**Hand-over: mirrored wardrobe chest for seaside inns**

I have just visited a group of old inns whose bedrooms have no closets. Each room needs one free-standing piece that is both wardrobe and chest of drawers, with mirrors on its doors. They'll take 300 a year.

**Room.** At most 1,050 mm wide, 580 deep and 1,850 high, handles included. Two people carry it upstairs, so 70 kg at most. A vacuum head 80 mm high must pass underneath.

**Clothes**
- 15 kg on ordinary 430 mm hangers, with 1,150 mm below the rail for long coats.
- A hat box 350 mm across and 300 high, in a cupboard that takes 10 kg.
- At least 75 litres of drawers, with 7 kg in each. A full drawer should open with 50 N or less and show at least 60% of its inside.
- Clothes stay in it between seasons. They want moths kept off without mothballs.

**Use.** The doors lock, all with one key. Guests break mirrors, so the caretaker must be able to change the glass with a screwdriver. Rooms are damp in summer and heated in winter, and nothing may split or jam.

**Safety.** Children stay there. With every door and drawer open, not tied to the wall, and the rear feet 11 mm up on a carpet's edge, it should stand with a 27 kg child hanging on any drawer or door. It must also come with wall ties that suit studs at 406 mm centres.

**Looks.** Traditional, in a warm red to match their bedsteads.

**Price.** They'll pay about $1,500 each, delivered from our door.

**Who makes it.** We're a small furniture works. We saw, plane, bend, carve, veneer, rout, turn, upholster and spray. Merchants nearby supply timber, board, glass, stone, castings, sheet metal, tube, plastics and ironmongery, and there are platers and powder coaters in town.

**Design reasoning**

**What the clothes and the children ask**

The rail carries 150 N, each drawer 70 N and the hat cupboard 100 N. The hard case is the child: 27 kg is 265 N, hung well in front of the feet while every door and drawer is already out. That load shapes the feet, the back, the drawer travel and the wall ties.

**Coats beside drawers**

Stacking everything is the first idea. Even at the full width and depth, 75 litres need a drawer about 190 high. Add 300 for hats, 1,150 for coats, 70 to lift a hanger's hook and 100 for feet, and the sum is 1,810 before any rail, floor or top. With those it passes 1,850.

So there are two bays side by side. Two 45 posts, a 36 centre stile and two 394 openings make a case 914 wide. Hats go at the upper left over three drawers, and coats at the right. A drawer measures 373 × 380 × 203 inside, or 28.8 litres, so three give 86. The hat opening is 394 × 355.

A floor level with the tall door's sill, at 411, would leave only 1,109 under the rod. I put the case floor at 233 instead, which gives 1,287. The strip in front of this well is a fixed panel, since a drawer there would take the coats' room.

**Which way the rod runs**

A crosswise rod shows all the clothes at once. In the deepest case that leaves room for the feet's reach, it would have about 460 clear. But the ends, floors, top and drawers would grow by some 12, and the rod's ends would land on a 6 side panel and a 12 partition. Run from front to back, it screws to the two top rails, which are there anyway. The bay is 438 wide, enough for a 430 hanger. The price is that garments hang one behind another.

The rod is 19 × 1.2 steel tube, nickel-plated. With 150 N at the middle of its 389 span it sags 150 × 389³ / (48 × 210,000 × 2,670) = 0.3 mm. Its stress is 52 MPa, and the steel yields at 235. If all hangs at one end, that bracket's two screws are pulled with 150 × 19 / 26 = 110 N.

**Cedar where it can breathe**

Aromatic cedar is the traditional wood against moths, so posts, rails, top, doors and drawers are cedar. Red stain and varnish go on the outside only; the inside stays bare.

Solid sides would move. A drawer side 223 high changes by about 2 over 6 points of moisture; at that rate a side 483 deep would change by over 4. The ends are therefore frames round 6 plywood panels.

The price settles the other broad pieces too. Solid backs, floors and partitions would each have to be glued up from boards. Plywood faced with aromatic cedar is cut straight from the sheet. The top is solid, fixed at its middle, with slotted cleats toward its edges.

**Drawers that stay up when pulled out**

Metal slides would run more easily, but they take about 13 a side where a wooden drawer needs 1.5. Waxed cedar sides on maple runners can meet the pull, and friction holds the drawer where it is left. A maple channel under each drawer straddles a 19 guide with 0.5 a side, so it can hardly skew.

A turn button on the drawer's back meets a block behind the rail and ends the travel at 280. Turned flat, it lets the drawer out. At the stop, 182 of each side is still in the case.

The child's 265 N on the open front acts 471 ahead of the drawer's rear end, so the rail takes 265 × 471 / 182 = 686 N. Contents and drawer bring this to about 840 N. Half goes to each 6 × 25 tenon: 1.5 × 420 / 150 = 4.2 MPa in shear, against about 7 for cedar. A child at one corner loads one side more. If the box twists freely, that tenon takes the whole 686 N and half the rest, 763 in all, or 7.6 MPa, which is too much. Before release the drawer rails need larger tenons or a stronger wood, which the model doesn't have yet, and then a test with the load there.

**A back that works as a counterweight**

With everything open, I estimate that toes under the front posts would let the empty case hold 59 kg × 9.81 × 0.187 m = 108 Nm. That falls to 95 with the rear feet raised, and to 81 if the cedar and plywood are light as well. A child on a door's outer corner would bring 265 N × 0.422 m = 112 Nm, and full drawers about 22 more when raised.

So each end stands on a maple skid, whose toe is 85 further forward. The case now holds 60 kg × 9.81 × 0.272 m = 160 Nm. In light stock, at some 50 kg, it holds 81 + 50 × 9.81 × 0.085 = 123 Nm raised. The child on the door brings 265 N × 0.337 m = 89 Nm, or 98 raised, and full drawers add 4, which makes 102. On the top drawer the child brings 265 N × 0.209 m = 55 Nm, or 62 raised.

The skid is 30 × 30 over a hollow 15 high, so a carpet's edge lies free beneath it. At the point of tipping one toe takes about 720 N. That is 720 × 85 / 3,825 = 16 MPa at the front screw's hole, and maple breaks at about 90. The heel's screw, 30 deep in the post, is pulled with 134 N.

The back is 18 plywood for the same reason. A 6 back would weigh about 8 kg less, 0.55 m behind the toes. That costs 43 Nm and leaves the light, raised case 80, which is too little.

Two webbing straps, 406 apart, are screwed through the back into the rear top rail. Their free ends stand above the top, where a driver reaches them.

**Mirrors behind lipped doors**

Inset doors need an even gap all round, which the seasons would spoil. These doors have a lip that covers the frame by 6 at the sides and 4 at the ends. Cranked hinges pass round it.

Gluing the glass to a board would be simpler, but the caretaker couldn't change it. The 3 mirror sits in a rear rebate on rubber blocks, with 2 of edge play and 7 of cover. Foam pads under a screwed plywood backer press it home.

Each lock throws its bolt 10, of which 6.5 enters a notch in the back of the centre stile. A magnetic catch holds the door when it isn't locked.

**Making 300 a year**

No special tooling pays at this number.
- Posts, rails and door frames are planed, crosscut and routed. Rail tenons are 6 thick in 19 boards, and mortises are chiselled square so that the tenon's edges place the rail.
- The apron's scallops are routed, so its cusps keep a 5 radius.
- Drawer sides are dovetailed lying flat, with a drilled relief at each tail's root.
- Most plywood edges hide in grooves that have 0.2 to spare, so sheets are sanded to size.
- Skids are sawn from maple, drilled and painted red.
- Knobs are turned from maple, drilled and painted. Keyhole rings are turned from brass.

Mirrors, hinges, locks, catches, straps, screws and washers are bought.

**From two ends to a case**

1. Glue each end from two posts and two rails round its panel. Screw its skid under the posts.
2. Glue the front and rear frames, and the base with its floor and low front. Join them round the partition, then fit runners, guides, cupboard floor and blocks.
3. Clamp this core and the apron between the ends. Fit the rod, then the top and mouldings.
4. Build the drawers and doors on the bench. Put in the drawers and set their buttons.
5. Screw on the back, which braces the case, and the straps. Fit the catches and hang the doors.

**Held against the brief**

- Size: met. It is 938 wide over the mouldings, 568 deep from the skids' toes to rear screw heads, and 1,658 high over the straps. The limits are 1,050, 580 and 1,850.
- Mass: not shown. I estimate about 60 kg against 70, but stock as much heavier as the light stock is lighter would reach 70. Boards must be picked by weight, and the first case weighed.
- Sweeping: met for the 80 head, with 100 under the apron and 844 between the skids.
- Hanging: met for length (1,287 against 1,150), load and 430 hangers, which have 4 to spare at each end. Wider hangers hang at a slant.
- Hat box: met for 350 × 300, with 374 × 355 clear past the door's catch. The 100 N on its 12 floor is to be tested.
- Drawers: met for volume (86 litres against 75), view (261 of 380, or 69% against 60, past the front above) and load. The 70 N bends the bottom, 5 thick over its channel, with 70 × 373 / 8 / 1,583 = 2.1 MPa, and plywood breaks at about 30.
- Drawer pull: to be tested. I estimate 39 N at a friction of 0.2, but 58 N at 0.3, so the wax must be renewed.
- Moths: cedar serves this; to be tested.
- Locks and glass: met. One key fits both locks, and the backer unscrews.
- Seasons: to be tested. Drawer sides have 2.5 of headroom for the 2 they need. Flat-sawn maple runners could take 0.8 more, so they must be quarter-sawn or the headroom raised.
- Child on a drawer: missed, since a child at one corner can overload the rail's tenon, with 7.6 MPa against 7. The case stands on paper even raised, in light stock and with full drawers: the child's 62 Nm and the drawers' 4 make 66 against 123. The drawer rail must be strengthened, then proved with the child at one corner.
- Child on a door: missed. The case stands on paper, with 102 against 123 Nm at worst, but the hinges are rated at 8 kg a pair, so a child overloads them. The small door's are only 186 apart, and the child pulls the upper one with 265 × 412 / 186 = 587 N. Before release, hinges and screws must be found that carry this child at the door's outer edge, proved by test. The model doesn't have them yet.
- Wall ties: met for the 406 studs. They aren't optional, since a child on each door would bring 2 × 89 = 178 Nm against 160. I estimate 580 N to pull out each screw in the rail, against the 267 N such straps are proved to; to be tested.
- Looks: red stain, mouldings and a scalloped apron serve this.
- Price: not costed. Faced plywood, bought fittings and ordinary tooling serve it, but materials and labour must be added up against the $1,500.

Three more weak spots remain. The skids' toes stand 45 ahead of the knobs, where a bare foot can meet them. The doors have no stay, so forcing one past 180 degrees strains its hinge screws. And the visible glass ends at 1,509, so most men must stoop to see their faces. All three stay open: the doors need stays, and the inns must be asked about the toes and the glass.

design.py (build123d, millimetres) builds the pieces and their assembly, and ends with product, the parts list, where each made piece names the folder of its shop programs. Its other words: bodies: what moves as one, the first standing still; joins: how the copies of a body hold; joints: a tree, each at 0 in the pose drawn; stops: copies that meet at the end of a range; loops: pins that close a linkage; order: each copy with the way it comes from, and how far; show: about six seconds of the product at work; carries: the load of its use; yearly: how many are made in a year; spec: the ratings, loads, sizes and flows of such a product. Part 1 of 2:

FILE: design.py
"""Cedar chifforobe: a mirrored cupboard over three drawers and a mirrored hanging bay, on a panelled base."""
import math
from collections import namedtuple

from build123d import *


# Stock and joints: all edges that a hand meets are broken by sanding, and are drawn sharp
BOARD, PLY, THICK_PLY = 19, 6, 12  # plywood is faced with aromatic cedar, and sanded to these sizes
FIT = 0.2  # room for glue in mortises and grooves
CUTTER_R = 3  # stopped cuts keep this radius
TENON, TENON_L, SETBACK = 6, 18, 7
MORTISE_L = TENON_L + 1
PANEL_GROOVE, PANEL_PLAY = 6, 0.5
LEDGE, HOUSING = 13.5, 6  # rails are grooved for runners and floors
TONGUE_L = HOUSING - PANEL_PLAY
Screw = namedtuple("Screw", "d length pilot clear")
SMALL_SCREW, PLATE_SCREW = [Screw(3, length, 2, 3.5) for length in (16, 25)]
STOUT_SCREW, BACK_SCREW, LONG_SCREW, WALL_SCREW = [Screw(4, length, 2.5, 4.5) for length in (20, 30, 35, 60)]
PILOT_L = 16
Ring = namedtuple("Ring", "d bore t")
WASHER, WAVE_WASHER = Ring(12, 4.3, 1), Ring(9, 4.3, 0.5)

# Case
WIDTH, HEIGHT, POST, STILE = 914, 1610, 45, 36
DEPTH, BACK_T = 483, 18  # the thick back is the counterweight to open doors and drawers
INNER = WIDTH / 2 - POST
REAR = DEPTH - BACK_T
SPAN = REAR - 2 * BOARD  # between front and rear rails
SIDE_SPAN = DEPTH - 2 * POST
BAY_W, BAY_X = INNER - STILE / 2, (INNER + STILE / 2) / 2
APRON, BASE_RAIL, WAIST_RAIL, TOP_RAIL = (103, 168), (170, 247), (337, 411), (1561, HEIGHT)  # lower and upper edges
DRAWER_PITCH, DRAWER_RAIL_H = 265, 2 * LEDGE + THICK_PLY
SILLS = [WAIST_RAIL[1] + i * DRAWER_PITCH for i in range(4)]  # of the three drawers and the cupboard
DRAWER_RAILS = [(z - DRAWER_RAIL_H, z) for z in SILLS[1:]]
SIDE_RAIL_H, SIDE_RAIL_Z = 70, 130
SIDE_RAILS = [(SIDE_RAIL_Z, SIDE_RAIL_Z + SIDE_RAIL_H), (HEIGHT - SIDE_RAIL_H, HEIGHT)]
FOOT_H, FOOT_TOE, FOOT_W, FOOT_NECK, FOOT_COVE_R = 95, 5, 30, (9, 72), 34
FOOT_MID = FOOT_TOE + FOOT_W / 2
SKID_H, SKID_HOLLOW, SKID_REACH, SKID_R, SKID_BORE = 45, 15, 80, 10, 10  # the reach keeps the case standing with a child on a door
SKID_SCREW_Y = FOOT_MID, DEPTH - FOOT_MID
POST_CHAMFER, POST_CHAMFER_Z, POST_SWEEP_R = 18, (265, 1513), 75
APRON_LOW, APRON_CUSP, APRON_BELLY_X, APRON_TURN, APRON_CREST = 100, (64, 124), 145, (220, 115), (315, 128)
APRON_CUSP_R = 5  # the cusps keep a radius for the cutter
BEAD, BEAD_R, QUIRK = 7, 3, 2
LOW_FRONT_T, LOW_FRONT_SWELL = 12, 1.5
MOULD_W, MOULD_H, MOULD_STEP, MOULD_R, MOULD_LOW_R = 12, 15, 2, 8, 3
OVERHANG, FRONT_OVERHANG, TOP_R, TOP_LOW_R = 10, 15, 8, 5
CLEAT_W, CLEAT_SLOT, CLEAT_SCREWS = POST - BOARD, 12, (30, SIDE_SPAN / 2, SIDE_SPAN - 30)
PARTITION_GROOVE, NOTCH_PLAY = 3, 1
BACK_REBATE, BACK_REBATE_R, BACK_SCREW_Z, BACK_SCREW_PITCH = 24, 8, 290, 400
ROD_D, ROD_WALL, ROD_X, ROD_Z, ROD_SEAT = 19, 1.2, 225, 1530, 12  # in sight under the top rail, with 70 to lift a hanger's hook
BRACKET_W, BRACKET_H, BRACKET_SCREWS = 50, 79, [(-15, 57), (15, 57)]  # from the rod's axis
RESTRAINT_W, RESTRAINT_T, RESTRAINT_PITCH, RESTRAINT_Z = 20, 1.5, 70, 1573
STUD_PITCH, WALL_PLUG_D, WALL_PLUG_L = 406, 6, 50  # the restraints meet wall studs at 16 in centres

# Doors
PROUD, EDGE_CHAMFER = 9, 5  # doors and drawer fronts
DOOR_T, DOOR_STILE, DOOR_RAIL = 21, 59, 56
DOOR_BACK = DOOR_T - PROUD
SIDE_LAP, END_LAP = 6, 4
SIDE_LIP, END_LIP = SIDE_LAP + 3, END_LAP + 2
LIP_PLAY = 0.5  # only the lock stile's lip meets the frame, so the hinges can't bind
DOOR_W = BAY_W + 2 * SIDE_LAP
SIGHT_W = DOOR_W - 2 * DOOR_STILE
RELIEF_R, RELIEF_STOP = 50, 31  # stopped chamfers round the glass
GLASS_T, GLASS_REBATE, GLASS_PLAY, HAUNCH = 3, 9, 2, 15
BACKER_T, BACKER_LAP, BACKER_SCREW_LAP = 4, 15, 9
PAD_L, PAD_W, PAD_SQUEEZE = 40, 12, 3
KNOB_D, KNOB_H, KNOB_RIM_R, KNOB_RIM_Z = 38, 26, 4, 17
KNOB_WAIST, KNOB_NECK, KNOB_FOOT_D, KNOB_FOOT_H, KNOB_PILOT_L = (11, 11), (7.5, 6), 20, 2, 18
KNOB_X, KEY_DROP = DOOR_STILE / 2, 52
RING_D, RING_T, RING_BORE, RING_EDGE = 13, 1, 9, 0.4
KEYHOLE_D, RING_L = 11, 6
GRIP = 0.1  # knurled fittings are drawn this much over their holes; their crests are about 0.5 over
LEAF_T, PLATE_W, PLATE_L, PLATE_X, PLATE_SCREW_Z = 2, 11, 64, -8, 26.5  # hinge, from the door's edge
KNUCKLE_D, KNUCKLE_L, PIN_D, TIP_D, PIN = 6.4, 38, 3, 4, (-6, -PROUD / 2)
STRAP_W, STRAP_L, STRAP_LEAF_W, STRAP_SCREWS = 28, 33, 56, [(19, z) for z in (-20, 0, 20)]
LOCK_W, LOCK_L, LOCK_T, BACKSET, LOCK_PLATE, PLUG_D = 40, 35, 9, 20, 1.2, 8
LOCK_SCREWS = [(x, z) for x in (-11, 8) for z in (-15.5, 15.5)]
BOLT_L, BOLT_W, BOLT_T, THROW, BOLT_PLAY = 29, 14, 4, 10, 1.5
CRANK_R, CRANK_PIN, CRANK_T = THROW / 2, 2, 1  # on the plug: half a turn throws the bolt
BOLT_NOTCH = BOARD - DOOR_BACK - (LOCK_T - BOLT_T) / 2 + BOLT_PLAY
KEY_T, KEY_W, KEY_L, KEY_BOW, KEY_RISE = 1.6, 5.5, 32, 20, 1.5
KEY_STEP, KEY_CUTS = 1.5, (1, 2.5, 0, 1.5)  # from the tip: a step for each lever
CATCH_L, CATCH_DEEP, CATCH_H, CATCH_BODY, CATCH_EAR, CATCH_RISE = 46, 25, 13, 24, 3, 60
CATCH_SCREWS, CATCH_SLOT, CATCH_SLOT_Y = (-17.5, 17.5), 7, 16
MAGNET_L, MAGNET_DEEP, MAGNET_H, POLE_T, POLE_PROUD = 20, 12, 9, 1.5, 0.8
STRIKE_W, STRIKE_T, CATCH_BLOCK_W, CATCH_BLOCK_L = 12, 1.2, 30, 80
CATCH_SEAT = SIDE_LAP - (STILE - THICK_PLY) / 2 + BOARD  # the face of its block, from the door's edge
CATCH_X = CATCH_SEAT + CATCH_H / 2

# A door is laid out from its hinge edge or its lock edge; on a right-hand edge these frames stand on their heads.
Door = namedtuple("Door", "z height hinges pads side hinge_edge lock_edge")
FLIP = Rot(0, 180, 0)


def door(side, sill, hinges, pads):
    z = (sill + TOP_RAIL[0]) / 2
    hinge_edge = Location((side * (INNER + SIDE_LAP), 0, z), (0, 90 + 90 * side, 0))
    return Door(z, TOP_RAIL[0] - sill + 2 * END_LAP, hinges, pads, side, hinge_edge, hinge_edge * Pos(DOOR_W, 0, 0) * FLIP)


SMALL, TALL = DOORS = door(-1, SILLS[3], (-86, 100), 2), door(1, SILLS[0], (-444, 444), 4)

# Drawers
DRAWER_LAP, KNOB_PITCH = 5, 245
DRAWER_PLAY, DRAWER_SIDE, DRAWER_BACK, DRAWER_INSIDE, DRAWER_END = 1.5, 9, 15, 380, REAR - 3
TRAVEL = 280  # two thirds of the box
TAIL_PITCH, TAIL_W, TAIL_L, TAIL_T, TAIL_ANGLE, TAIL_CUTTER = 32, 20, 8, 6, 8, 8
SIDE_SEAT, ROOT_D, ROOT_OFFSET = 1.5, 4, 1.3  # the tails are routed lying flat, with a relief at each root
BOTTOM_Z, DADO = 14, 4
HEADROOM = 2.5  # the sides are quarter-sawn: 6 points of moisture take 2 of it
GUIDE_RISE, GUIDE_PLAY, GUIDE_NOSE, GUIDE_TAPER = 8, 0.5, 20, 3
CHANNEL_W, CHANNEL_T, CHANNEL_DEEP, CHANNEL_SEAT = 35, 13, 7, 1
BUTTON_W, BUTTON_T, BUTTON_REACH, BUTTON_DROP, STOP_W = 14, 8, 37, 25, 38
OPENING_H = DRAWER_PITCH - DRAWER_RAIL_H
DRAWER_W, DRAWER_H, DRAWER_Y = BAY_W - 2 * DRAWER_PLAY, OPENING_H - HEADROOM, BOARD - PROUD  # y: the back of the front
STOP_L = DRAWER_Y + DRAWER_INSIDE - BUTTON_T - TRAVEL - BOARD
DRAWERS = [Pos(-BAY_X, DRAWER_Y, z) for z in SILLS[:3]]


# Features
def about(middle, size):
    return middle - size / 2, middle + size / 2


def block(xs, ys, zs, rounded=None, radius=CUTTER_R, mode=Mode.ADD):
    """The box between these limits, with the cutter's radius on its edges along the axis `rounded`."""
    with BuildPart(mode=Mode.PRIVATE) as box:
        with Locations([tuple((a + b) / 2 for a, b in (xs, ys, zs))]):
            Box(*(abs(b - a) for a, b in (xs, ys, zs)))
        if rounded:
            fillet(box.edges().filter_by(rounded), radius)
    add(box.part, mode=mode)


def rout(xs, ys, zs, rounded=None, radius=CUTTER_R):
    block(xs, ys, zs, rounded, radius, Mode.SUBTRACT)


def drill(points, facing, d, depth=None):
    with Locations(*[Plane(p, z_dir=facing) for p in points]):
        Hole(d / 2, depth)


def mortise(edges):
    """The limits of the mortise for a rail with these edges: its ends are chiselled square and place the rail."""
    return edges[0] + SETBACK - FIT / 2, edges[1] - SETBACK + FIT / 2


def rail(length, width):
    """A board between two shoulders, with a tenon on each end."""
    block(about(0, length), (0, BOARD), (0, width))
    block(about(0, length + 2 * TENON_L), about(BOARD / 2, TENON), (SETBACK, width - SETBACK))


def housing(xs, width, rounded=None):
    """The groove in a rail's back for a floor or for the tongues of runners."""
    rout(xs, (BOARD - HOUSING, BOARD), about(width - LEDGE - THICK_PLY / 2, THICK_PLY + FIT), rounded)


def guide_notch(x, width):
    """Opens the groove to the rail's upper edge, and places the guide."""
    rout(about(x, BOARD + FIT), (BOARD - HOUSING, BOARD), (width - LEDGE - THICK_PLY, width))


def beads(heights):
    """A quirk with both edges rounded runs along a rail's face at each height."""
    with BuildSketch(Plane.YZ, mode=Mode.PRIVATE) as cuts:
        with Locations(*[(0, z) for z in heights]):
            Rectangle(2 * BEAD_R, 2 * BEAD_R + QUIRK)
            with Locations(*[(BEAD_R, s * (BEAD_R + QUIRK / 2)) for s in (-1, 1)]):
                Circle(BEAD_R, mode=Mode.SUBTRACT)
    extrude(cuts.sketch, amount=INNER, both=True, mode=Mode.SUBTRACT)


def extent(edges):
    return edges[1] - edges[0]


MORTISE_Y = about(BOARD / 2, TENON + FIT)
QUIRKS = [BEAD + QUIRK / 2, extent(BASE_RAIL) - BEAD - QUIRK / 2]
BEAD_CUTS = [-QUIRK / 2, *QUIRKS, extent(BASE_RAIL) + QUIRK / 2]
BACK_SCREW_ROWS = [BACK_SCREW_Z + i * BACK_SCREW_PITCH for i in range(4)]
FOOT_SCREWS, RESTRAINT_SCREWS = [[(x, z) for x in about(0, STUD_PITCH)] for z in (BASE_RAIL[0] + BACK_REBATE, RESTRAINT_Z)]
BACK_SCREWS = [*[(x, z) for x in about(0, 2 * INNER + BACK_REBATE) for z in BACK_SCREW_ROWS], *FOOT_SCREWS]


# Ends of the case
def post(rails, hinged=None):
    """Its outer corner stands on the origin. A front post carries a door; a rear one is rebated for the back."""
    inset = 0 if hinged else BACK_T
    with BuildPart() as part:
        for plane, mode in ((Plane.XZ, Mode.ADD), (Plane.YZ, Mode.INTERSECT)):
            with BuildSketch(plane):
                with BuildLine():
                    Polyline(FOOT_NECK, (FOOT_TOE, SKID_H), (FOOT_TOE + FOOT_W, SKID_H), (POST, FOOT_H), (POST, HEIGHT), (0, HEIGHT), (0, FOOT_H))
                    RadiusArc((0, FOOT_H), FOOT_NECK, FOOT_COVE_R)
                make_face()
            extrude(amount=POST, both=True, mode=mode)
        drill([(FOOT_MID, FOOT_MID, SKID_H)], (0, 0, -1), WALL_SCREW.pilot, WALL_SCREW.length - SKID_H + SKID_HOLLOW)
        for edges in rails:
            rout((POST - MORTISE_L, POST), about(inset + BOARD / 2, TENON + FIT), mortise(edges))
        rout(MORTISE_Y, (POST - PANEL_GROOVE, POST), mortise((SIDE_RAIL_Z, HEIGHT)))
        for edges in SIDE_RAILS:
            rout(MORTISE_Y, (POST - MORTISE_L, POST), mortise(edges))
        if hinged:
            rout((POST - PANEL_GROOVE, POST), MORTISE_Y, mortise((BASE_RAIL[0], WAIST_RAIL[1])))  # for the low front
            with BuildSketch(Plane.XZ):  # stopped chamfer
                with Locations((POST_CHAMFER - POST_SWEEP_R, sum(POST_CHAMFER_Z) / 2)):
                    SlotCenterToCenter(extent(POST_CHAMFER_Z), 2 * POST_SWEEP_R, rotation=90)
            extrude(amount=-POST_CHAMFER - 1, taper=45, mode=Mode.SUBTRACT)
            pilots = [(POST - SIDE_LAP + PLATE_X, 0, hinged.z - hinged.side * z) for z in plate_screws(hinged)]
            drill(pilots, (0, -1, 0), PLATE_SCREW.pilot, PLATE_SCREW.length - LEAF_T)
        else:
            rout((POST - BACK_REBATE, 2 * POST), (0, BACK_T), (BASE_RAIL[0] - BACK_REBATE_R, HEIGHT + POST), Axis.Y, BACK_REBATE_R)
            drill([(POST - BACK_REBATE / 2, BACK_T, z) for z in BACK_SCREW_ROWS], (0, -1, 0), BACK_SCREW.pilot, PILOT_L)
    return part.part


def make_left_front_post():
    return post([APRON, BASE_RAIL, WAIST_RAIL, *DRAWER_RAILS, TOP_RAIL], SMALL)


def make_right_front_post():
    return mirror(post([APRON, BASE_RAIL, WAIST_RAIL, TOP_RAIL], TALL), Plane.YZ)


def make_left_rear_post():
    return mirror(post([BASE_RAIL, WAIST_RAIL, *DRAWER_RAILS, TOP_RAIL]), Plane.YZ)


def make_right_rear_post():
    return post([BASE_RAIL, WAIST_RAIL, TOP_RAIL])


def make_side_rail():
    with BuildPart() as part:
        rail(SIDE_SPAN, SIDE_RAIL_H)
        rout(about(0, DEPTH), about(BOARD / 2, PLY + FIT), (SIDE_RAIL_H - PANEL_GROOVE, SIDE_RAIL_H))
    return part.part


def make_side_panel():
    with BuildPart() as part:
        Box(PLY, SIDE_SPAN + 2 * (PANEL_GROOVE - PANEL_PLAY), SIDE_RAILS[1][0] - SIDE_RAILS[0][1] + 2 * (PANEL_GROOVE - PANEL_PLAY))
    return part.part


def make_skid():  # stands on its toe and heel; a carpet's edge lies free under the hollow
    with BuildPart() as part:
        block(about(0, FOOT_W), (-SKID_REACH, DEPTH - FOOT_TOE), (0, SKID_H))
        fillet(part.edges().group_by(Axis.Z)[-1].sort_by(Axis.Y)[0], SKID_R)
        rout(about(0, POST), (FOOT_W - SKID_REACH, DEPTH - FOOT_TOE - FOOT_W), (-SKID_H, SKID_HOLLOW), Axis.X, SKID_R)
        drill([(0, y, 0) for y in SKID_SCREW_Y], (0, 0, -1), WALL_SCREW.clear)
        drill([(0, SKID_SCREW_Y[1], 0)], (0, 0, -1), SKID_BORE, SKID_HOLLOW)
    return part.part


def make_cleat():  # the top is fixed in the middle and moves in the slots
    with BuildPart() as part:
        block(about(0, CLEAT_W), (0, SIDE_SPAN), (0, BOARD))
        drill([(0, CLEAT_SCREWS[1], 0)], (0, 0, -1), LONG_SCREW.clear)
        with BuildSketch():
            with Locations(*[(0, y) for y in CLEAT_SCREWS[::2]]):
                SlotOverall(CLEAT_SLOT, LONG_SCREW.clear, rotation=90)
        extrude(amount=BOARD, mode=Mode.SUBTRACT)
    return part.part


# Front and rear frames: `right` is the way along a piece's x to the hanging bay
def top_rail(right):
    with BuildPart() as part:
        rail(2 * INNER, extent(TOP_RAIL))
        rout(mortise(about(0, STILE)), MORTISE_Y, (0, MORTISE_L))
        drill([(right * ROD_X + x, BOARD, ROD_Z + z - TOP_RAIL[0]) for x, z in BRACKET_SCREWS], (0, 1, 0), LONG_SCREW.pilot, PILOT_L)
    return part.part


def waist_rail(right):
    width = extent(WAIST_RAIL)
    with BuildPart() as part:
        rail(2 * INNER, width)
        rout(mortise(about(0, STILE)), MORTISE_Y, (width - MORTISE_L, width))
        housing((-right * WIDTH, -right * (STILE / 2 - CUTTER_R)), width, Axis.Y)
        guide_notch(-right * BAY_X, width)
    return part.part


def stile(right):
    """Stands on the waist rail."""
    length = TOP_RAIL[0] - SILLS[0]
    with BuildPart() as part:
        block(about(0, STILE), (0, BOARD), (0, length))
        block(about(0, STILE - 2 * SETBACK), about(BOARD / 2, TENON), (-TENON_L, length + TENON_L))
        rout(about(0, THICK_PLY + FIT), (BOARD - PARTITION_GROOVE, BOARD), (0, length))
        for edges in DRAWER_RAILS:
            rout((-right * STILE / 2, right * (MORTISE_L - STILE / 2)), MORTISE_Y, [z - SILLS[0] for z in mortise(edges)])
    return part.part


def make_front_top_rail():
    return top_rail(1)


def make_rear_top_rail():
    with BuildPart() as part:
        add(top_rail(-1))
        drill([(x, 0, z - TOP_RAIL[0]) for x, z in RESTRAINT_SCREWS], (0, -1, 0), LONG_SCREW.pilot, PILOT_L)
    return part.part


def make_front_waist_rail():
    with BuildPart() as part:
        add(waist_rail(1))
        rout(about(0, WIDTH), MORTISE_Y, (0, PANEL_GROOVE))
        beads(BEAD_CUTS[:2])
    return part.part


def make_rear_waist_rail():
    return waist_rail(-1)


def make_front_stile():
    bolt_tip = STILE / 2 - SIDE_LAP + KNOB_X - BACKSET - THROW
    with BuildPart() as part:
        add(stile(1))
        for d in DOORS:  # notches for the bolts
            z = d.z - SILLS[0]
            rout((d.side * (bolt_tip - BOLT_PLAY), d.side * STILE), (BOARD - BOLT_NOTCH, BOARD), about(z - KEY_DROP, BOLT_W + 2 * CUTTER_R), Axis.Y)
    return part.part


def make_rear_stile():
    return stile(-1)


def sill_rail(length, width):
    """Its back is grooved for runners or a floor."""
    with BuildPart() as part:
        rail(length, width)
        housing(about(0, length), width)
    return part.part


def make_drawer_rail():
    with BuildPart() as part:
        add(sill_rail(BAY_W, DRAWER_RAIL_H))
        guide_notch(0, DRAWER_RAIL_H)
    return part.part


def make_cupboard_rail():
    return sill_rail(BAY_W, DRAWER_RAIL_H)


def make_rear_base_rail():
    with BuildPart() as part:
        add(sill_rail(2 * INNER, extent(BASE_RAIL)))
        drill([(x, 0, z - BASE_RAIL[0]) for x, z in FOOT_SCREWS], (0, -1, 0), BACK_SCREW.pilot, PILOT_L)
    return part.part


def make_beaded_rail():
    width = extent(BASE_RAIL)
    with BuildPart() as part:
        add(sill_rail(2 * INNER, width))
        rout(about(0, WIDTH), MORTISE_Y, (width - PANEL_GROOVE, width))
        beads(BEAD_CUTS)
    return part.part


def make_low_front():
    """The sunk panel between the beads. It is glued along its lower tongue, and swells into the groove above."""
    height, tongue = WAIST_RAIL[0] - BASE_RAIL[1] - LOW_FRONT_SWELL, PANEL_GROOVE - PANEL_PLAY
    with BuildPart() as part:
        block(about(0, 2 * (INNER - PANEL_PLAY)), (0, LOW_FRONT_T), (0, height))
        block(about(0, 2 * (INNER + tongue)), (0, TENON), (-tongue, height + PANEL_GROOVE))
    return part.part

def make_apron():
    """Drawn at its height above the floor."""
    with BuildPart() as part:
        with BuildSketch(Plane.XZ) as outline:
            with BuildLine():
                TangentArc((0, APRON_LOW), APRON_CUSP, tangent=(1, 0))
                TangentArc((APRON_BELLY_X, APRON_LOW), APRON_CUSP, tangent=(-1, 0))
                belly = TangentArc((APRON_BELLY_X, APRON_LOW), APRON_TURN, tangent=(1, 0))
                rise = TangentArc(APRON_TURN, APRON_CREST, tangent=belly % 1)
                TangentArc(APRON_CREST, (INNER, APRON[0]), tangent=rise % 1)
                Polyline((INNER, APRON[0]), (INNER, APRON[1]), (0, APRON[1]), (0, APRON_LOW))
            make_face()
            fillet(outline.vertices().sort_by_distance(APRON_CUSP)[0], APRON_CUSP_R)
            mirror(about=Plane.YZ)
        extrude(amount=BOARD, dir=(0, 1, 0))
        for s in (-1, 1):
            block((s * INNER, s * (INNER + TENON_L)), about(BOARD / 2, TENON), (APRON[0] + SETBACK, APRON[1] - SETBACK))
    return part.part


# Inside the case
def make_runner():
    """Carries the drawer above it, and holds down any below. It is pushed against the posts or the stiles."""
    with BuildPart() as part:
        block(about(0, BOARD), about(0, SPAN), (-DRAWER_RAIL_H, 0))
        block(about(0, BOARD), about(0, SPAN + 2 * TONGUE_L), (-LEDGE - THICK_PLY, -LEDGE))
    return part.part


def make_guide():
    """Drops into the rails' notches; its tapered nose finds the drawer's channel."""
    half, nose = BOARD / 2, -SPAN / 2
    with BuildPart() as part:
        block(about(0, BOARD), about(0, SPAN + 2 * TONGUE_L), (-LEDGE - THICK_PLY, 0))
        with BuildSketch():
            Polygon((0, nose), (half - GUIDE_TAPER, nose), (half, nose + GUIDE_NOSE), (half, TONGUE_L - nose), (0, TONGUE_L - nose), align=None)
            mirror(about=Plane.YZ)
        extrude(amount=GUIDE_RISE)
    return part.part


def make_kicker():
    with BuildPart() as part:
        block(about(0, BOARD), about(0, SPAN), (0, LEDGE))
    return part.part


def make_stop_block():
    """Butts against the rail over a drawer, and meets the turn button."""
    with BuildPart() as part:
        block(about(0, STOP_W), (0, STOP_L), (0, LEDGE))
    return part.part

def make_catch_block():
    """Glued into the corner between the stile and the partition."""
    with BuildPart() as part:
        block((-BOARD, 0), (0, CATCH_BLOCK_W), about(0, CATCH_BLOCK_L))
        drill([(0, DOOR_BACK + STRIKE_T + CATCH_SLOT_Y - BOARD, z) for z in CATCH_SCREWS], (1, 0, 0), SMALL_SCREW.pilot, PILOT_L)
    return part.part


FLOOR_Z = BASE_RAIL[1] - LEDGE - THICK_PLY
FLOOR_X = WIDTH / 2 - BOARD / 2 - PLY / 2 - PANEL_PLAY


def floor(right_edge, uprights):
    """Lies in the rails' grooves, notched round the posts and the stiles."""
    with BuildPart() as part:
        block((-FLOOR_X, right_edge), about(REAR / 2, SPAN + 2 * TONGUE_L), (0, THICK_PLY))
        for x, width, front, rear in uprights:
            for ys in ((0, front + NOTCH_PLAY), (rear - NOTCH_PLAY, DEPTH)):
                rout(about(x, width + 2 * NOTCH_PLAY), ys, (0, THICK_PLY), Axis.Z)
    return part.part


LEFT_POSTS, RIGHT_POSTS = [(s * (INNER + POST / 2), POST, POST, DEPTH - POST) for s in (-1, 1)]


def make_case_floor():
    return floor(FLOOR_X, [LEFT_POSTS, RIGHT_POSTS])


def make_cupboard_floor():
    return floor(-THICK_PLY / 2, [LEFT_POSTS, (0, STILE, BOARD, REAR - BOARD)])


def make_partition():
    with BuildPart() as part:
        block(about(0, THICK_PLY), about(0, SPAN + 2 * (PARTITION_GROOVE - PANEL_PLAY)), (FLOOR_Z + THICK_PLY, HEIGHT))
        for s in (-1, 1):
            for zs in ((0, SILLS[0] + CUTTER_R), (TOP_RAIL[0] - CUTTER_R, 2 * HEIGHT)):
                rout(about(0, THICK_PLY), (s * SPAN / 2, s * SPAN), zs, Axis.X)
    return part.part


def make_back():
    with BuildPart() as part:
        block(about(0, 2 * (INNER + BACK_REBATE - PANEL_PLAY)), (0, BACK_T), (0, HEIGHT - BASE_RAIL[0]))
        drill([(x, 0, z - BASE_RAIL[0]) for x, z in BACK_SCREWS + RESTRAINT_SCREWS], (0, -1, 0), BACK_SCREW.clear)
    return part.part


def make_rod_bracket():
    with BuildPart() as part:
        with BuildSketch(Plane.XZ):
            Circle(BRACKET_W / 2)
            Rectangle(BRACKET_W, BRACKET_H, align=(Align.CENTER, Align.MIN))
        extrude(amount=-BOARD)
        drill([(0, BOARD, 0)], (0, 1, 0), ROD_D + FIT, ROD_SEAT)
        drill([(BRACKET_W / 2, BOARD - ROD_SEAT / 2, 0)], (1, 0, 0), SMALL_SCREW.pilot, SMALL_SCREW.length)
        drill([(x, BOARD, z) for x, z in BRACKET_SCREWS], (0, 1, 0), LONG_SCREW.clear)
    return part.part


ROD_L = SPAN - 2 * (BOARD - ROD_SEAT) - 1


def make_rod():  # shut in between its sockets; a screw in each keeps it from turning and rattling
    with BuildPart() as part:
        with BuildSketch(Plane.XZ):
            Circle(ROD_D / 2)
            Circle(ROD_D / 2 - ROD_WALL, mode=Mode.SUBTRACT)
        extrude(amount=ROD_L / 2, both=True)
    return part.part


# Top and mouldings
TOP_SCREWS = [(s * (INNER + CLEAT_W / 2), POST + y) for s in (-1, 1) for y in CLEAT_SCREWS]


def make_top():  # edge-glued boards, drawn as one
    with BuildPart() as part:
        block(about(0, WIDTH + 2 * OVERHANG), (-FRONT_OVERHANG, DEPTH), (0, BOARD))
        for level, radius in ((-1, TOP_R), (0, TOP_LOW_R)):
            fillet(part.edges().group_by(Axis.Z)[level].sort_by(Axis.Y)[:3], radius)
        drill([(x, y, 0) for x, y in TOP_SCREWS], (0, 0, -1), LONG_SCREW.pilot, PILOT_L)
    return part.part


def moulding(length, mitred):
    """Its back lies on y = 0 and its top on z = 0; `mitred` lists the ends, -1 and 1, that meet another."""
    with BuildPart() as part:
        with BuildSketch(Plane.YZ) as section:
            with Locations((0, -MOULD_STEP)):
                Rectangle(MOULD_W, MOULD_H - MOULD_STEP, align=Align.MAX)
            low, high = section.vertices().group_by(Axis.X)[0].sort_by(Axis.Y)
            fillet(high, MOULD_R)
            fillet(section.vertices().sort_by_distance(low)[0], MOULD_LOW_R)
            Rectangle(MOULD_W - MOULD_R, MOULD_STEP, align=Align.MAX)
        extrude(amount=length, both=True)
        with BuildSketch():
            Polygon((length / 2, 0), (-length / 2, 0), *[(s * (length / 2 + MOULD_W * (s in mitred)), -MOULD_W) for s in (-1, 1)], align=None)
        extrude(amount=MOULD_H, both=True, mode=Mode.INTERSECT)
    return part.part


def make_front_moulding():
    return moulding(WIDTH, (-1, 1))


def make_left_moulding():
    return moulding(DEPTH, (1,))


def make_right_moulding():
    return moulding(DEPTH, (-1,))


# Doors
def plate_screws(d):
    return [z + dz for z in d.hinges for dz in (-PLATE_SCREW_Z, PLATE_SCREW_Z)]


def strap_screws(d):
    return [(x, z + dz) for z in d.hinges for x, dz in STRAP_SCREWS]


def lock_screws(d):
    return [(KNOB_X + x, z - d.side * KEY_DROP) for x, z in LOCK_SCREWS]


def strike_screws(d):
    return [(CATCH_X, d.side * CATCH_RISE + z) for z in CATCH_SCREWS]


def backer_screws(d):
    """Along each stile, one beside each pad."""
    reach = d.height / 2 - DOOR_RAIL - PAD_L / 2
    return [(DOOR_STILE - GLASS_REBATE - BACKER_SCREW_LAP, reach * (2 * i / (d.pads - 1) - 1)) for i in range(d.pads)]


def relief(middle, sight, rotation):
    """The stopped chamfer beside the glass."""
    with BuildSketch(Plane.XZ.offset(PROUD), mode=Mode.PRIVATE) as sweep:
        with Locations(middle):
            SlotCenterToCenter(sight - 2 * RELIEF_STOP, 2 * RELIEF_R, rotation=rotation)
    extrude(sweep.sketch, amount=-EDGE_CHAMFER - 1, taper=45, mode=Mode.SUBTRACT)


def door_stile(d):
    """Its outer edge lies on x = 0."""
    half, wall = d.height / 2, DOOR_STILE - GLASS_REBATE
    with BuildPart() as part:
        block((0, DOOR_STILE), (-PROUD, 0), (-half, half))
        chamfer(part.edges().group_by(Axis.Y)[0].sort_by(Axis.X)[:3], EDGE_CHAMFER)
        block((SIDE_LIP, wall), (0, DOOR_BACK), (END_LIP - half, half - END_LIP))
        for s in (-1, 1):
            zs = s * (half - HAUNCH + FIT / 2), s * (half - DOOR_RAIL + GLASS_REBATE - FIT / 2)
            rout((wall - MORTISE_L, wall), (0, TENON + FIT), zs)
        relief((DOOR_STILE + RELIEF_R - EDGE_CHAMFER, 0), d.height - 2 * DOOR_RAIL, 90)
        drill([(x, DOOR_BACK, z) for x, z in backer_screws(d)], (0, 1, 0), SMALL_SCREW.pilot, PILOT_L)
    return part.part


def hinge_stile(d):
    with BuildPart() as part:
        add(door_stile(d))
        rout((0, SIDE_LIP), (-LIP_PLAY, 0), about(0, d.height))
        for s in (-1, 1):
            rout((0, DOOR_STILE), (-LIP_PLAY, 0), (s * d.height / 2, s * (d.height / 2 - END_LIP)))
        for z in d.hinges:
            rout((-SIDE_LIP, SIDE_LIP), (-LEAF_T, 0), about(z, STRAP_W + 2 * CUTTER_R), Axis.Y)
        drill([(x, DOOR_BACK, z) for x, z in strap_screws(d)], (0, 1, 0), SMALL_SCREW.pilot, PILOT_L)
    return part.part


def lock_stile(d):
    with BuildPart() as part:
        add(door_stile(d))
        drill([(KNOB_X, DOOR_BACK, 0)], (0, 1, 0), LONG_SCREW.clear)
        drill([(KNOB_X, DOOR_BACK, -d.side * KEY_DROP)], (0, 1, 0), KEYHOLE_D)
        drill([(x, DOOR_BACK, z) for x, z in lock_screws(d) + strike_screws(d)], (0, 1, 0), SMALL_SCREW.pilot, PILOT_L)
    return part.part


def make_small_hinge_stile():
    return hinge_stile(SMALL)


def make_tall_hinge_stile():
    return hinge_stile(TALL)


def make_small_lock_stile():
    return lock_stile(SMALL)


def make_tall_lock_stile():
    return lock_stile(TALL)


def make_door_rail():
    """Its outer edge lies on z = 0; the long rear shoulders fill the stiles' rebates."""
    wall, long = DOOR_RAIL - GLASS_REBATE, SIGHT_W + 2 * GLASS_REBATE
    with BuildPart() as part:
        block(about(0, SIGHT_W), (-PROUD, 0), (0, DOOR_RAIL))
        chamfer(part.edges().group_by(Axis.Y)[0].sort_by(Axis.Z)[0], EDGE_CHAMFER)
        rout(about(0, SIGHT_W), (-LIP_PLAY, 0), (0, END_LIP))
        block(about(0, long), (0, DOOR_BACK), (END_LIP, wall))
        block(about(0, long + 2 * TENON_L), (0, TENON), (HAUNCH, wall))
        relief((0, DOOR_RAIL + RELIEF_R - EDGE_CHAMFER), SIGHT_W, 0)
    return part.part


def rebate_size(d):
    return SIGHT_W + 2 * GLASS_REBATE, d.height - 2 * (DOOR_RAIL - GLASS_REBATE)


def mirror_glass(d):
    with BuildPart() as part:
        width, height = rebate_size(d)
        block(about(0, width - 2 * GLASS_PLAY), (0, GLASS_T), about(0, height - 2 * GLASS_PLAY))
    return part.part


def make_small_mirror():
    return mirror_glass(SMALL)


def make_tall_mirror():
    return mirror_glass(TALL)


def make_setting_block():  # the glass stands on two, and three more keep it off the rebate
    with BuildPart() as part:
        block(about(0, PAD_L), (0, DOOR_BACK - GLASS_PLAY), (0, GLASS_PLAY))
    return part.part


def make_mirror_pad():  # the backer squeezes it, and it presses the glass into the rebate
    with BuildPart() as part:
        block((0, PAD_W), (GLASS_T, DOOR_BACK + PAD_SQUEEZE), about(0, PAD_L))
    return part.part


def backer(d):  # laid out from the lock edge
    width, height = rebate_size(d)
    with BuildPart() as part:
        block(about(DOOR_W / 2, width + 2 * BACKER_LAP), (0, BACKER_T), about(0, height + 2 * BACKER_LAP))
        notch = d.side * (WASHER.d / 2 + NOTCH_PLAY), -d.side * (KEY_DROP + LOCK_W / 2 + NOTCH_PLAY)  # round the knob's washer and the lock
        rout((0, KNOB_X - BACKSET + LOCK_L + NOTCH_PLAY), (0, BACKER_T), notch, Axis.Y)
        drill([(u, 0, z) for x, z in backer_screws(d) for u in (x, DOOR_W - x)], (0, 1, 0), SMALL_SCREW.clear)
    return part.part


def make_small_backer():
    return backer(SMALL)


def make_tall_backer():
    return backer(TALL)


def knob_outline():
    """From the crown over the rim to the neck and foot."""
    foot_r, lean = KNOB_FOOT_D / 2, math.radians(55)
    crown, belly = [(KNOB_D / 2 - KNOB_RIM_R * (1 - math.cos(lean)), KNOB_RIM_Z + s * KNOB_RIM_R * math.sin(lean)) for s in (1, -1)]
    with BuildLine(Plane.XZ, mode=Mode.PRIVATE) as outline:
        TangentArc((0, KNOB_H), crown, tangent=(1, 0))
        RadiusArc(crown, belly, KNOB_RIM_R)
        Line(belly, KNOB_WAIST)
        ThreePointArc(KNOB_WAIST, KNOB_NECK, (foot_r, KNOB_FOOT_H))
        Polyline((foot_r, KNOB_FOOT_H), (foot_r, 0), (0, 0), (0, KNOB_H))
    return Wire(outline.line.edges())


def make_knob():
    with BuildPart() as part:
        revolve(Face(knob_outline()), Axis.Z)
        drill([(0, 0, 0)], (0, 0, -1), LONG_SCREW.pilot, KNOB_PILOT_L)
    return part.part


def make_keyhole_ring():
    with BuildPart() as part:
        Cylinder(RING_D / 2, RING_T, align=(Align.CENTER, Align.CENTER, Align.MIN))
        fillet(part.edges().sort_by(Axis.Z)[-1], RING_EDGE)
        Cylinder((KEYHOLE_D + GRIP) / 2, RING_L, align=(Align.CENTER, Align.CENTER, Align.MAX))
        chamfer(part.edges().sort_by(Axis.Z)[0], RING_EDGE)
        Hole(RING_BORE / 2)
    return part.part


# Drawers: drawn from the middle of the opening's sill, at the back of the front
BOTTOM_GROOVE = about(BOTTOM_Z + PLY / 2, PLY + FIT)
KNOB_SPOTS = [(x, OPENING_H / 2) for x in about(0, KNOB_PITCH)]
TAILS = [DRAWER_H / 2 + i * TAIL_PITCH for i in range(-3, 4)]
ROOT_Z = TAIL_W / 2 - TAIL_L * math.tan(math.radians(TAIL_ANGLE)) + ROOT_OFFSET
ROOTS = [(-SIDE_SEAT - ROOT_OFFSET, z + s * ROOT_Z) for z in TAILS for s in (-1, 1)]


def make_drawer_front():  # edge-glued boards, as are its sides and back, each drawn as one
    with BuildPart() as part:
        block(about(0, BAY_W + 2 * DRAWER_LAP), (-BOARD, -DRAWER_Y), (-DRAWER_LAP, OPENING_H + DRAWER_LAP))
        chamfer(part.edges().group_by(Axis.Y)[0], EDGE_CHAMFER)
        block(about(0, DRAWER_W), (-DRAWER_Y, 0), (0, DRAWER_H))
        for x in about(0, DRAWER_W):  # seats that set the sides' distance, and dovetail sockets
            rout(about(x, 2 * DRAWER_SIDE), (-SIDE_SEAT, 0), (0, DRAWER_H))
        with BuildSketch(Plane.XZ.offset(SIDE_SEAT + TAIL_L)):
            with Locations(*[(x, z) for x in about(0, DRAWER_W) for z in TAILS]):
                RectangleRounded(2 * TAIL_T + TAIL_CUTTER, TAIL_W + FIT, TAIL_CUTTER / 2)
        extrude(amount=-TAIL_L, taper=TAIL_ANGLE, mode=Mode.SUBTRACT)
        rout(about(0, DRAWER_W), (-DADO, 0), BOTTOM_GROOVE)
        drill([(x, 0, z) for x, z in KNOB_SPOTS], (0, 1, 0), LONG_SCREW.clear)
    return part.part


def make_left_drawer_side():  # its outer face lies on x = 0
    with BuildPart() as part:
        block((0, DRAWER_SIDE), (-SIDE_SEAT, DRAWER_END - DRAWER_Y), (0, DRAWER_H))
        with BuildSketch(Plane.YZ):
            with Locations(*[(-SIDE_SEAT - TAIL_L / 2, z) for z in TAILS]):
                Trapezoid(TAIL_W, TAIL_L, 90 - TAIL_ANGLE, rotation=-90)
        extrude(amount=TAIL_T)
        drill([(0, y, z) for y, z in ROOTS], (-1, 0, 0), ROOT_D)
        rout((DRAWER_SIDE - DADO, DRAWER_SIDE), (-BOARD, DRAWER_END), BOTTOM_GROOVE)
        rout((DRAWER_SIDE - DADO, DRAWER_SIDE), about(DRAWER_INSIDE + TENON / 2, TENON + FIT), (0, DRAWER_H))
    return part.part


def make_right_drawer_side():
    return mirror(make_left_drawer_side(), Plane.YZ)


def make_drawer_back():
    inside, zs = DRAWER_W - 2 * DRAWER_SIDE, (BOTTOM_Z + PLY, DRAWER_H)
    with BuildPart() as part:
        block(about(0, inside), (0, DRAWER_BACK), zs)
        block(about(0, inside + 2 * (DADO - FIT)), (0, TENON), zs)
        drill([(0, 0, DRAWER_H - BUTTON_DROP)], (0, -1, 0), STOUT_SCREW.pilot)
    return part.part


def make_drawer_bottom():  # a shallow housing places the channel
    ys = (-DADO, DRAWER_INSIDE + DRAWER_BACK)
    with BuildPart() as part:
        block(about(0, DRAWER_W - 2 * (DRAWER_SIDE - DADO + FIT)), ys, (BOTTOM_Z, BOTTOM_Z + PLY))
        rout(about(0, CHANNEL_W + FIT), ys, (BOTTOM_Z, BOTTOM_Z + CHANNEL_SEAT))
    return part.part


def make_channel():  # straddles the guide
    ys = (0, DRAWER_END - DRAWER_Y)
    with BuildPart() as part:
        block(about(0, CHANNEL_W), ys, (-CHANNEL_T, 0))
        rout(about(0, BOARD + 2 * GUIDE_PLAY), ys, (-CHANNEL_T, CHANNEL_DEEP - CHANNEL_T))
    return part.part


def make_turn_button():  # balanced on its screw; upright it meets the stop block, turned flat it lets the drawer out
    with BuildPart() as part:
        with BuildSketch(Plane.XZ):
            SlotOverall(2 * BUTTON_REACH, BUTTON_W, rotation=90)
        extrude(amount=BUTTON_T)
        drill([(0, 0, 0)], (0, 1, 0), STOUT_SCREW.clear)
    return part.part


# Bought fittings
def make_hinge_plate():
    """Cranked hinge for lipped doors: the leaf on the post, with the ball-tipped pin."""
    with BuildPart() as part:
        with BuildSketch(Plane.XZ) as plate:
            with Locations((PLATE_X, 0)):
                Rectangle(PLATE_W, PLATE_L)
            chamfer(plate.vertices(), 3)
        extrude(amount=LEAF_T)
        with Locations(PIN):
            Cylinder(KNUCKLE_D / 2, KNUCKLE_L)
        block(about(PIN[0], KNUCKLE_D / 2), (PIN[1], -LEAF_T), about(0, KNUCKLE_L))
        rout((PIN[0] - (KNUCKLE_D + FIT) / 2, 0), (-PROUD, PIN[1] + (KNUCKLE_D + FIT) / 2), about(0, STRAP_W + FIT))
        with Locations(PIN):
            Cylinder(PIN_D / 2, KNUCKLE_L)
            with Locations(*[(0, 0, z) for z in about(0, KNUCKLE_L + PIN_D)]):
                Sphere(TIP_D / 2)
        drill([(PLATE_X, 0, z) for z in (-PLATE_SCREW_Z, PLATE_SCREW_Z)], (0, 1, 0), PLATE_SCREW.clear)
    return part.part


def make_hinge_strap():
    """The leaf that is cranked round the door's lip."""
    start, joggle, zs = PIN[1] + KNUCKLE_D / 2 - LEAF_T, -FIT, about(0, STRAP_W)
    with BuildPart() as part:
        with Locations(PIN):
            Cylinder(KNUCKLE_D / 2, STRAP_W)
        block((PIN[0], joggle), (start, start + LEAF_T), zs)
        block((joggle - LEAF_T, joggle), (start, 0), zs)
        block((joggle, SIDE_LIP), (-LEAF_T, 0), zs)
        block((SIDE_LIP - LEAF_T, SIDE_LIP), (0, DOOR_BACK + LEAF_T), about(0, STRAP_LEAF_W))
        block((SIDE_LIP, STRAP_L), (DOOR_BACK, DOOR_BACK + LEAF_T), about(0, STRAP_LEAF_W))
        drill([PIN], (0, 0, 1), PIN_D + 0.1)
        drill([(x, DOOR_BACK, z) for x, z in STRAP_SCREWS], (0, 1, 0), SMALL_SCREW.clear)
    return part.part

def make_lock_case():  # lies on the door's back, and its barrel enters the keyhole; the levers are inside
    xs = (-BACKSET, LOCK_L - BACKSET)
    with BuildPart() as part:
        block(xs, (0, LOCK_PLATE), about(0, LOCK_W), Axis.Y)
        block(xs, (0, LOCK_T), about(0, BOLT_W + 8))
        with BuildSketch(Plane.XZ):
            Circle((KEYHOLE_D - 0.5) / 2)
        extrude(amount=DOOR_BACK)
        with BuildSketch(Plane.XZ.offset(-LOCK_PLATE)):
            Circle((PLUG_D + FIT) / 2)
        extrude(amount=DOOR_T, mode=Mode.SUBTRACT)
        rout(about(0, BOLT_W + FIT), (LOCK_PLATE - FIT, LOCK_T / 2), about(0, BOLT_W + FIT))
        rout((-BACKSET, BOLT_L - BACKSET), about(LOCK_T / 2, BOLT_T + FIT), about(0, BOLT_W + FIT))
        drill([(x, 0, z) for x, z in LOCK_SCREWS], (0, 1, 0), SMALL_SCREW.clear)
    return part.part


def make_lock_bolt():
    with BuildPart() as part:
        block((-BACKSET, BOLT_L - BACKSET), about(LOCK_T / 2, BOLT_T), about(0, BOLT_W))
        chamfer(part.edges().group_by(Axis.X)[0], 0.5)
        rout(about(CRANK_R, CRANK_PIN + FIT), (0, LOCK_T), (-CRANK_R - (CRANK_PIN + FIT) / 2, CRANK_PIN))
    return part.part


def make_lock_plug():
    with BuildPart() as part:
        for x, d, length in ((0, PLUG_D, DOOR_T), (0, THROW + CRANK_PIN, -CRANK_T), (CRANK_R, CRANK_PIN, -CRANK_T - BOLT_T)):
            with BuildSketch(Plane.XZ.offset(-LOCK_PLATE)):
                with Locations((x, 0)):
                    Circle(d / 2)
            extrude(amount=length)
        rout(about(0, KEY_T + FIT), (-DOOR_T, LOCK_PLATE), (-KEY_RISE, KEY_W - KEY_RISE))
    return part.part


def make_key():  # fits both locks, and lies in the open cupboard until it is needed
    tip = KEY_L + KEY_BOW / 2
    with BuildPart() as part:
        with BuildSketch():
            Circle(KEY_BOW / 2)
            Rectangle(tip, KEY_W, align=(Align.MIN, Align.CENTER))
            Circle(KEY_BOW / 4, mode=Mode.SUBTRACT)
        extrude(amount=KEY_T)
        for i, cut in enumerate(KEY_CUTS):
            rout((tip - (i + 1) * KEY_STEP, tip - i * KEY_STEP), (-KEY_W, cut - KEY_W / 2), (0, KEY_T))
    return part.part

def make_catch_body():  # seats on x = 0, with the poles on y = 0; slots let it be set to the shut door
    with BuildPart() as part:
        block((0, CATCH_EAR), (2 * CATCH_SLOT_Y - CATCH_DEEP, CATCH_DEEP), about(0, CATCH_L), Axis.X)
        block((0, CATCH_H), (POLE_PROUD, CATCH_DEEP), about(0, CATCH_BODY))
        rout(about(CATCH_H / 2, MAGNET_H + FIT), (0, MAGNET_DEEP), about(0, MAGNET_L + FIT))
        with BuildSketch(Plane.YZ):
            with Locations(*[(CATCH_SLOT_Y, z) for z in CATCH_SCREWS]):
                SlotOverall(CATCH_SLOT, SMALL_SCREW.clear)
        extrude(amount=CATCH_EAR, mode=Mode.SUBTRACT)
    return part.part


def make_catch_magnet():  # it lies back between its steel poles
    with BuildPart() as part:
        block(about(CATCH_H / 2, MAGNET_H), (0, MAGNET_DEEP), about(0, MAGNET_L))
        rout(about(CATCH_H / 2, MAGNET_H - 2 * POLE_T), (0, POLE_T), about(0, MAGNET_L))
    return part.part


def make_strike():
    with BuildPart() as part:
        block(about(CATCH_H / 2, STRIKE_W), (-STRIKE_T, 0), about(0, CATCH_L), Axis.Y)
        drill([(CATCH_H / 2, 0, z) for z in CATCH_SCREWS], (0, 1, 0), SMALL_SCREW.clear)
    return part.part


def make_wall_restraint():  # its wall end stands over the top, where a driver reaches it
    with BuildPart() as part:
        block(about(0, RESTRAINT_W), (0, RESTRAINT_T), about(RESTRAINT_PITCH / 2, RESTRAINT_PITCH + 1.5 * RESTRAINT_W))
        drill([(0, 0, 0), (0, 0, RESTRAINT_PITCH)], (0, 1, 0), WALL_SCREW.clear)
    return part.part


def make_wall_plug():  # for masonry, with the screw right through it; in a stud the screw goes without it
    with BuildPart() as part:
        Cylinder(WALL_PLUG_D / 2, WALL_PLUG_L, align=(Align.CENTER, Align.CENTER, Align.MAX))
        Cylinder(WALL_PLUG_D / 2 + 1, 1, align=(Align.CENTER, Align.CENTER, Align.MAX))
        Hole(WALL_SCREW.pilot / 2)
    return part.part


def make_screw(size):
    """DIN 96 round-head wood screw."""
    d = size.d
    with BuildPart() as part:
        with BuildSketch(Plane.XZ):
            with BuildLine():
                Polyline((d, 0), (d / 2, 0), (d / 2, d - size.length), (0.1, -size.length), (0, -size.length), (0, 0.7 * d))
                TangentArc((0, 0.7 * d), (d, 0), tangent=(1, 0))
            make_face()
        revolve(axis=Axis.Z)
        rout(about(0, 2 * d), about(0, d / 4), (0.35 * d, d))
    return part.part


def make_washer(size):
    with BuildPart() as part:
        Cylinder(size.d / 2, size.t, align=(Align.CENTER, Align.CENTER, Align.MIN))
        Hole(size.bore / 2)
    return part.part


# Places
FACING_FRONT, FACING_REAR, FACING_DOWN = Rot(90, 0, 0), Rot(-90, 0, 0), Rot(180, 0, 0)  # where a fitting's z points
REAR_FRAME = Location((0, REAR, 0), (0, 0, 180))
ENDS = [Location((s * WIDTH / 2, DEPTH / 2, 0), (0, 0, 90 * s)) for s in (-1, 1)]
RUNNER_X = BOARD / 2 - INNER, -STILE / 2 - BOARD / 2
BRACKETS = [Pos(ROD_X, BOARD, ROD_Z), Location((ROD_X, REAR - BOARD, ROD_Z), (0, 0, 180))]
HINGES = [d.hinge_edge * Pos(0, 0, z) for d in DOORS for z in d.hinges]
LOCKS = [d.lock_edge * Pos(KNOB_X, DOOR_BACK, -d.side * KEY_DROP) for d in DOORS]
CATCH_BLOCKS, CATCHES = [[d.lock_edge * Pos(CATCH_SEAT, y, d.side * CATCH_RISE) for d in DOORS] for y in (BOARD, DOOR_BACK + STRIKE_T)]
BUTTONS = [place * Pos(0, DRAWER_INSIDE, DRAWER_H - BUTTON_DROP) for place in DRAWERS]
RESTRAINTS = [Pos(x, DEPTH, z) for x, z in RESTRAINT_SCREWS]
ON_WASHER = Pos(0, 0, WASHER.t)  # from a seat to the head of its screw
TOP_SEATS = [Pos(x, y, HEIGHT - BOARD) * FACING_DOWN for x, y in TOP_SCREWS]
BRACKET_SEATS = [place * Pos(x, BOARD, z) * FACING_REAR for place in BRACKETS for x, z in BRACKET_SCREWS]
RESTRAINT_SEATS = [place * Pos(0, RESTRAINT_T, 0) * FACING_REAR for place in RESTRAINTS]
WALL_SEATS = [place * Pos(0, 0, RESTRAINT_PITCH) * FACING_FRONT for place in RESTRAINTS]
KNOB_SEATS = [*[place * Pos(x, 0, z) * FACING_REAR for place in DRAWERS for x, z in KNOB_SPOTS], *[d.lock_edge * Pos(KNOB_X, DOOR_BACK, 0) * FACING_REAR for d in DOORS]]


def setting_blocks(d):
    width, height = rebate_size(d)
    spots = [(0, -width / 4, height), (0, width / 4, height), (180, 0, height), (90 * d.side, 0, width), (-90 * d.side, 0, width)]
    return [Location((d.side * BAY_X, 0, d.z), (0, angle, 0)) * Pos(along, 0, -across / 2) for angle, along, across in spots]


if __name__ == "__main__":
    side_rail, side_panel, cleat, skid = make_side_rail(), make_side_panel(), make_cleat(), make_skid()
    drawer_rail, cupboard_rail, stop_block, catch_block = make_drawer_rail(), make_cupboard_rail(), make_stop_block(), make_catch_block()
    runner, guide, kicker, bracket = make_runner(), make_guide(), make_kicker(), make_rod_bracket()
    door_rail, setting_block, pad, knob, ring = make_door_rail(), make_setting_block(), make_mirror_pad(), make_knob(), make_keyhole_ring()
    front, left_side, right_side = make_drawer_front(), make_left_drawer_side(), make_right_drawer_side()
    back, bottom, channel, button = make_drawer_back(), make_drawer_bottom(), make_channel(), make_turn_button()
    plate, strap, lock_case, bolt, plug = make_hinge_plate(), make_hinge_strap(), make_lock_case(), make_lock_bolt(), make_lock_plug()
    catch, magnet, strike = make_catch_body(), make_catch_magnet(), make_strike()
    small_screw, plate_screw, stout_screw = make_screw(SMALL_SCREW), make_screw(PLATE_SCREW), make_screw(STOUT_SCREW)
    back_screw, long_screw, wall_screw = make_screw(BACK_SCREW), make_screw(LONG_SCREW), make_screw(WALL_SCREW)
    washer, wave_washer, restraint, wall_plug = make_washer(WASHER), make_washer(WAVE_WASHER), make_wall_restraint(), make_wall_plug()
    assembly = Compound(children=[
        Location((-WIDTH / 2, 0, 0)) * make_left_front_post(),  # Left front post-1
        Location((WIDTH / 2, 0, 0)) * make_right_front_post(),  # Right front post-1
        Location((-WIDTH / 2, DEPTH, 0), (0, 0, 180)) * make_left_rear_post(),  # Left rear post-1
        Location((WIDTH / 2, DEPTH, 0), (0, 0, 180)) * make_right_rear_post(),  # Right rear post-1
        *[end * at * side_rail for end in ENDS for at in (Pos(0, 0, SIDE_RAIL_Z), Pos(0, 0, HEIGHT) * FLIP)],  # Side rail
        *[Pos(x, DEPTH / 2, (SIDE_RAIL_Z + HEIGHT) / 2) * side_panel for x in about(0, WIDTH - BOARD)],  # Side panel
        *[Pos(x, POST, HEIGHT - BOARD) * cleat for x in about(0, 2 * INNER + CLEAT_W)],  # Cleat
        *[Pos(x, 0, 0) * skid for x in about(0, WIDTH - 2 * FOOT_MID)],  # Skid
        *[Pos(x, y, SKID_HOLLOW) * FACING_DOWN * wall_screw for x in about(0, WIDTH - 2 * FOOT_MID) for y in SKID_SCREW_Y],  # Skid screw
        Location((0, 0, TOP_RAIL[0])) * make_front_top_rail(),  # Front top rail-1
        REAR_FRAME * Pos(0, 0, TOP_RAIL[0]) * make_rear_top_rail(),  # Rear top rail-1
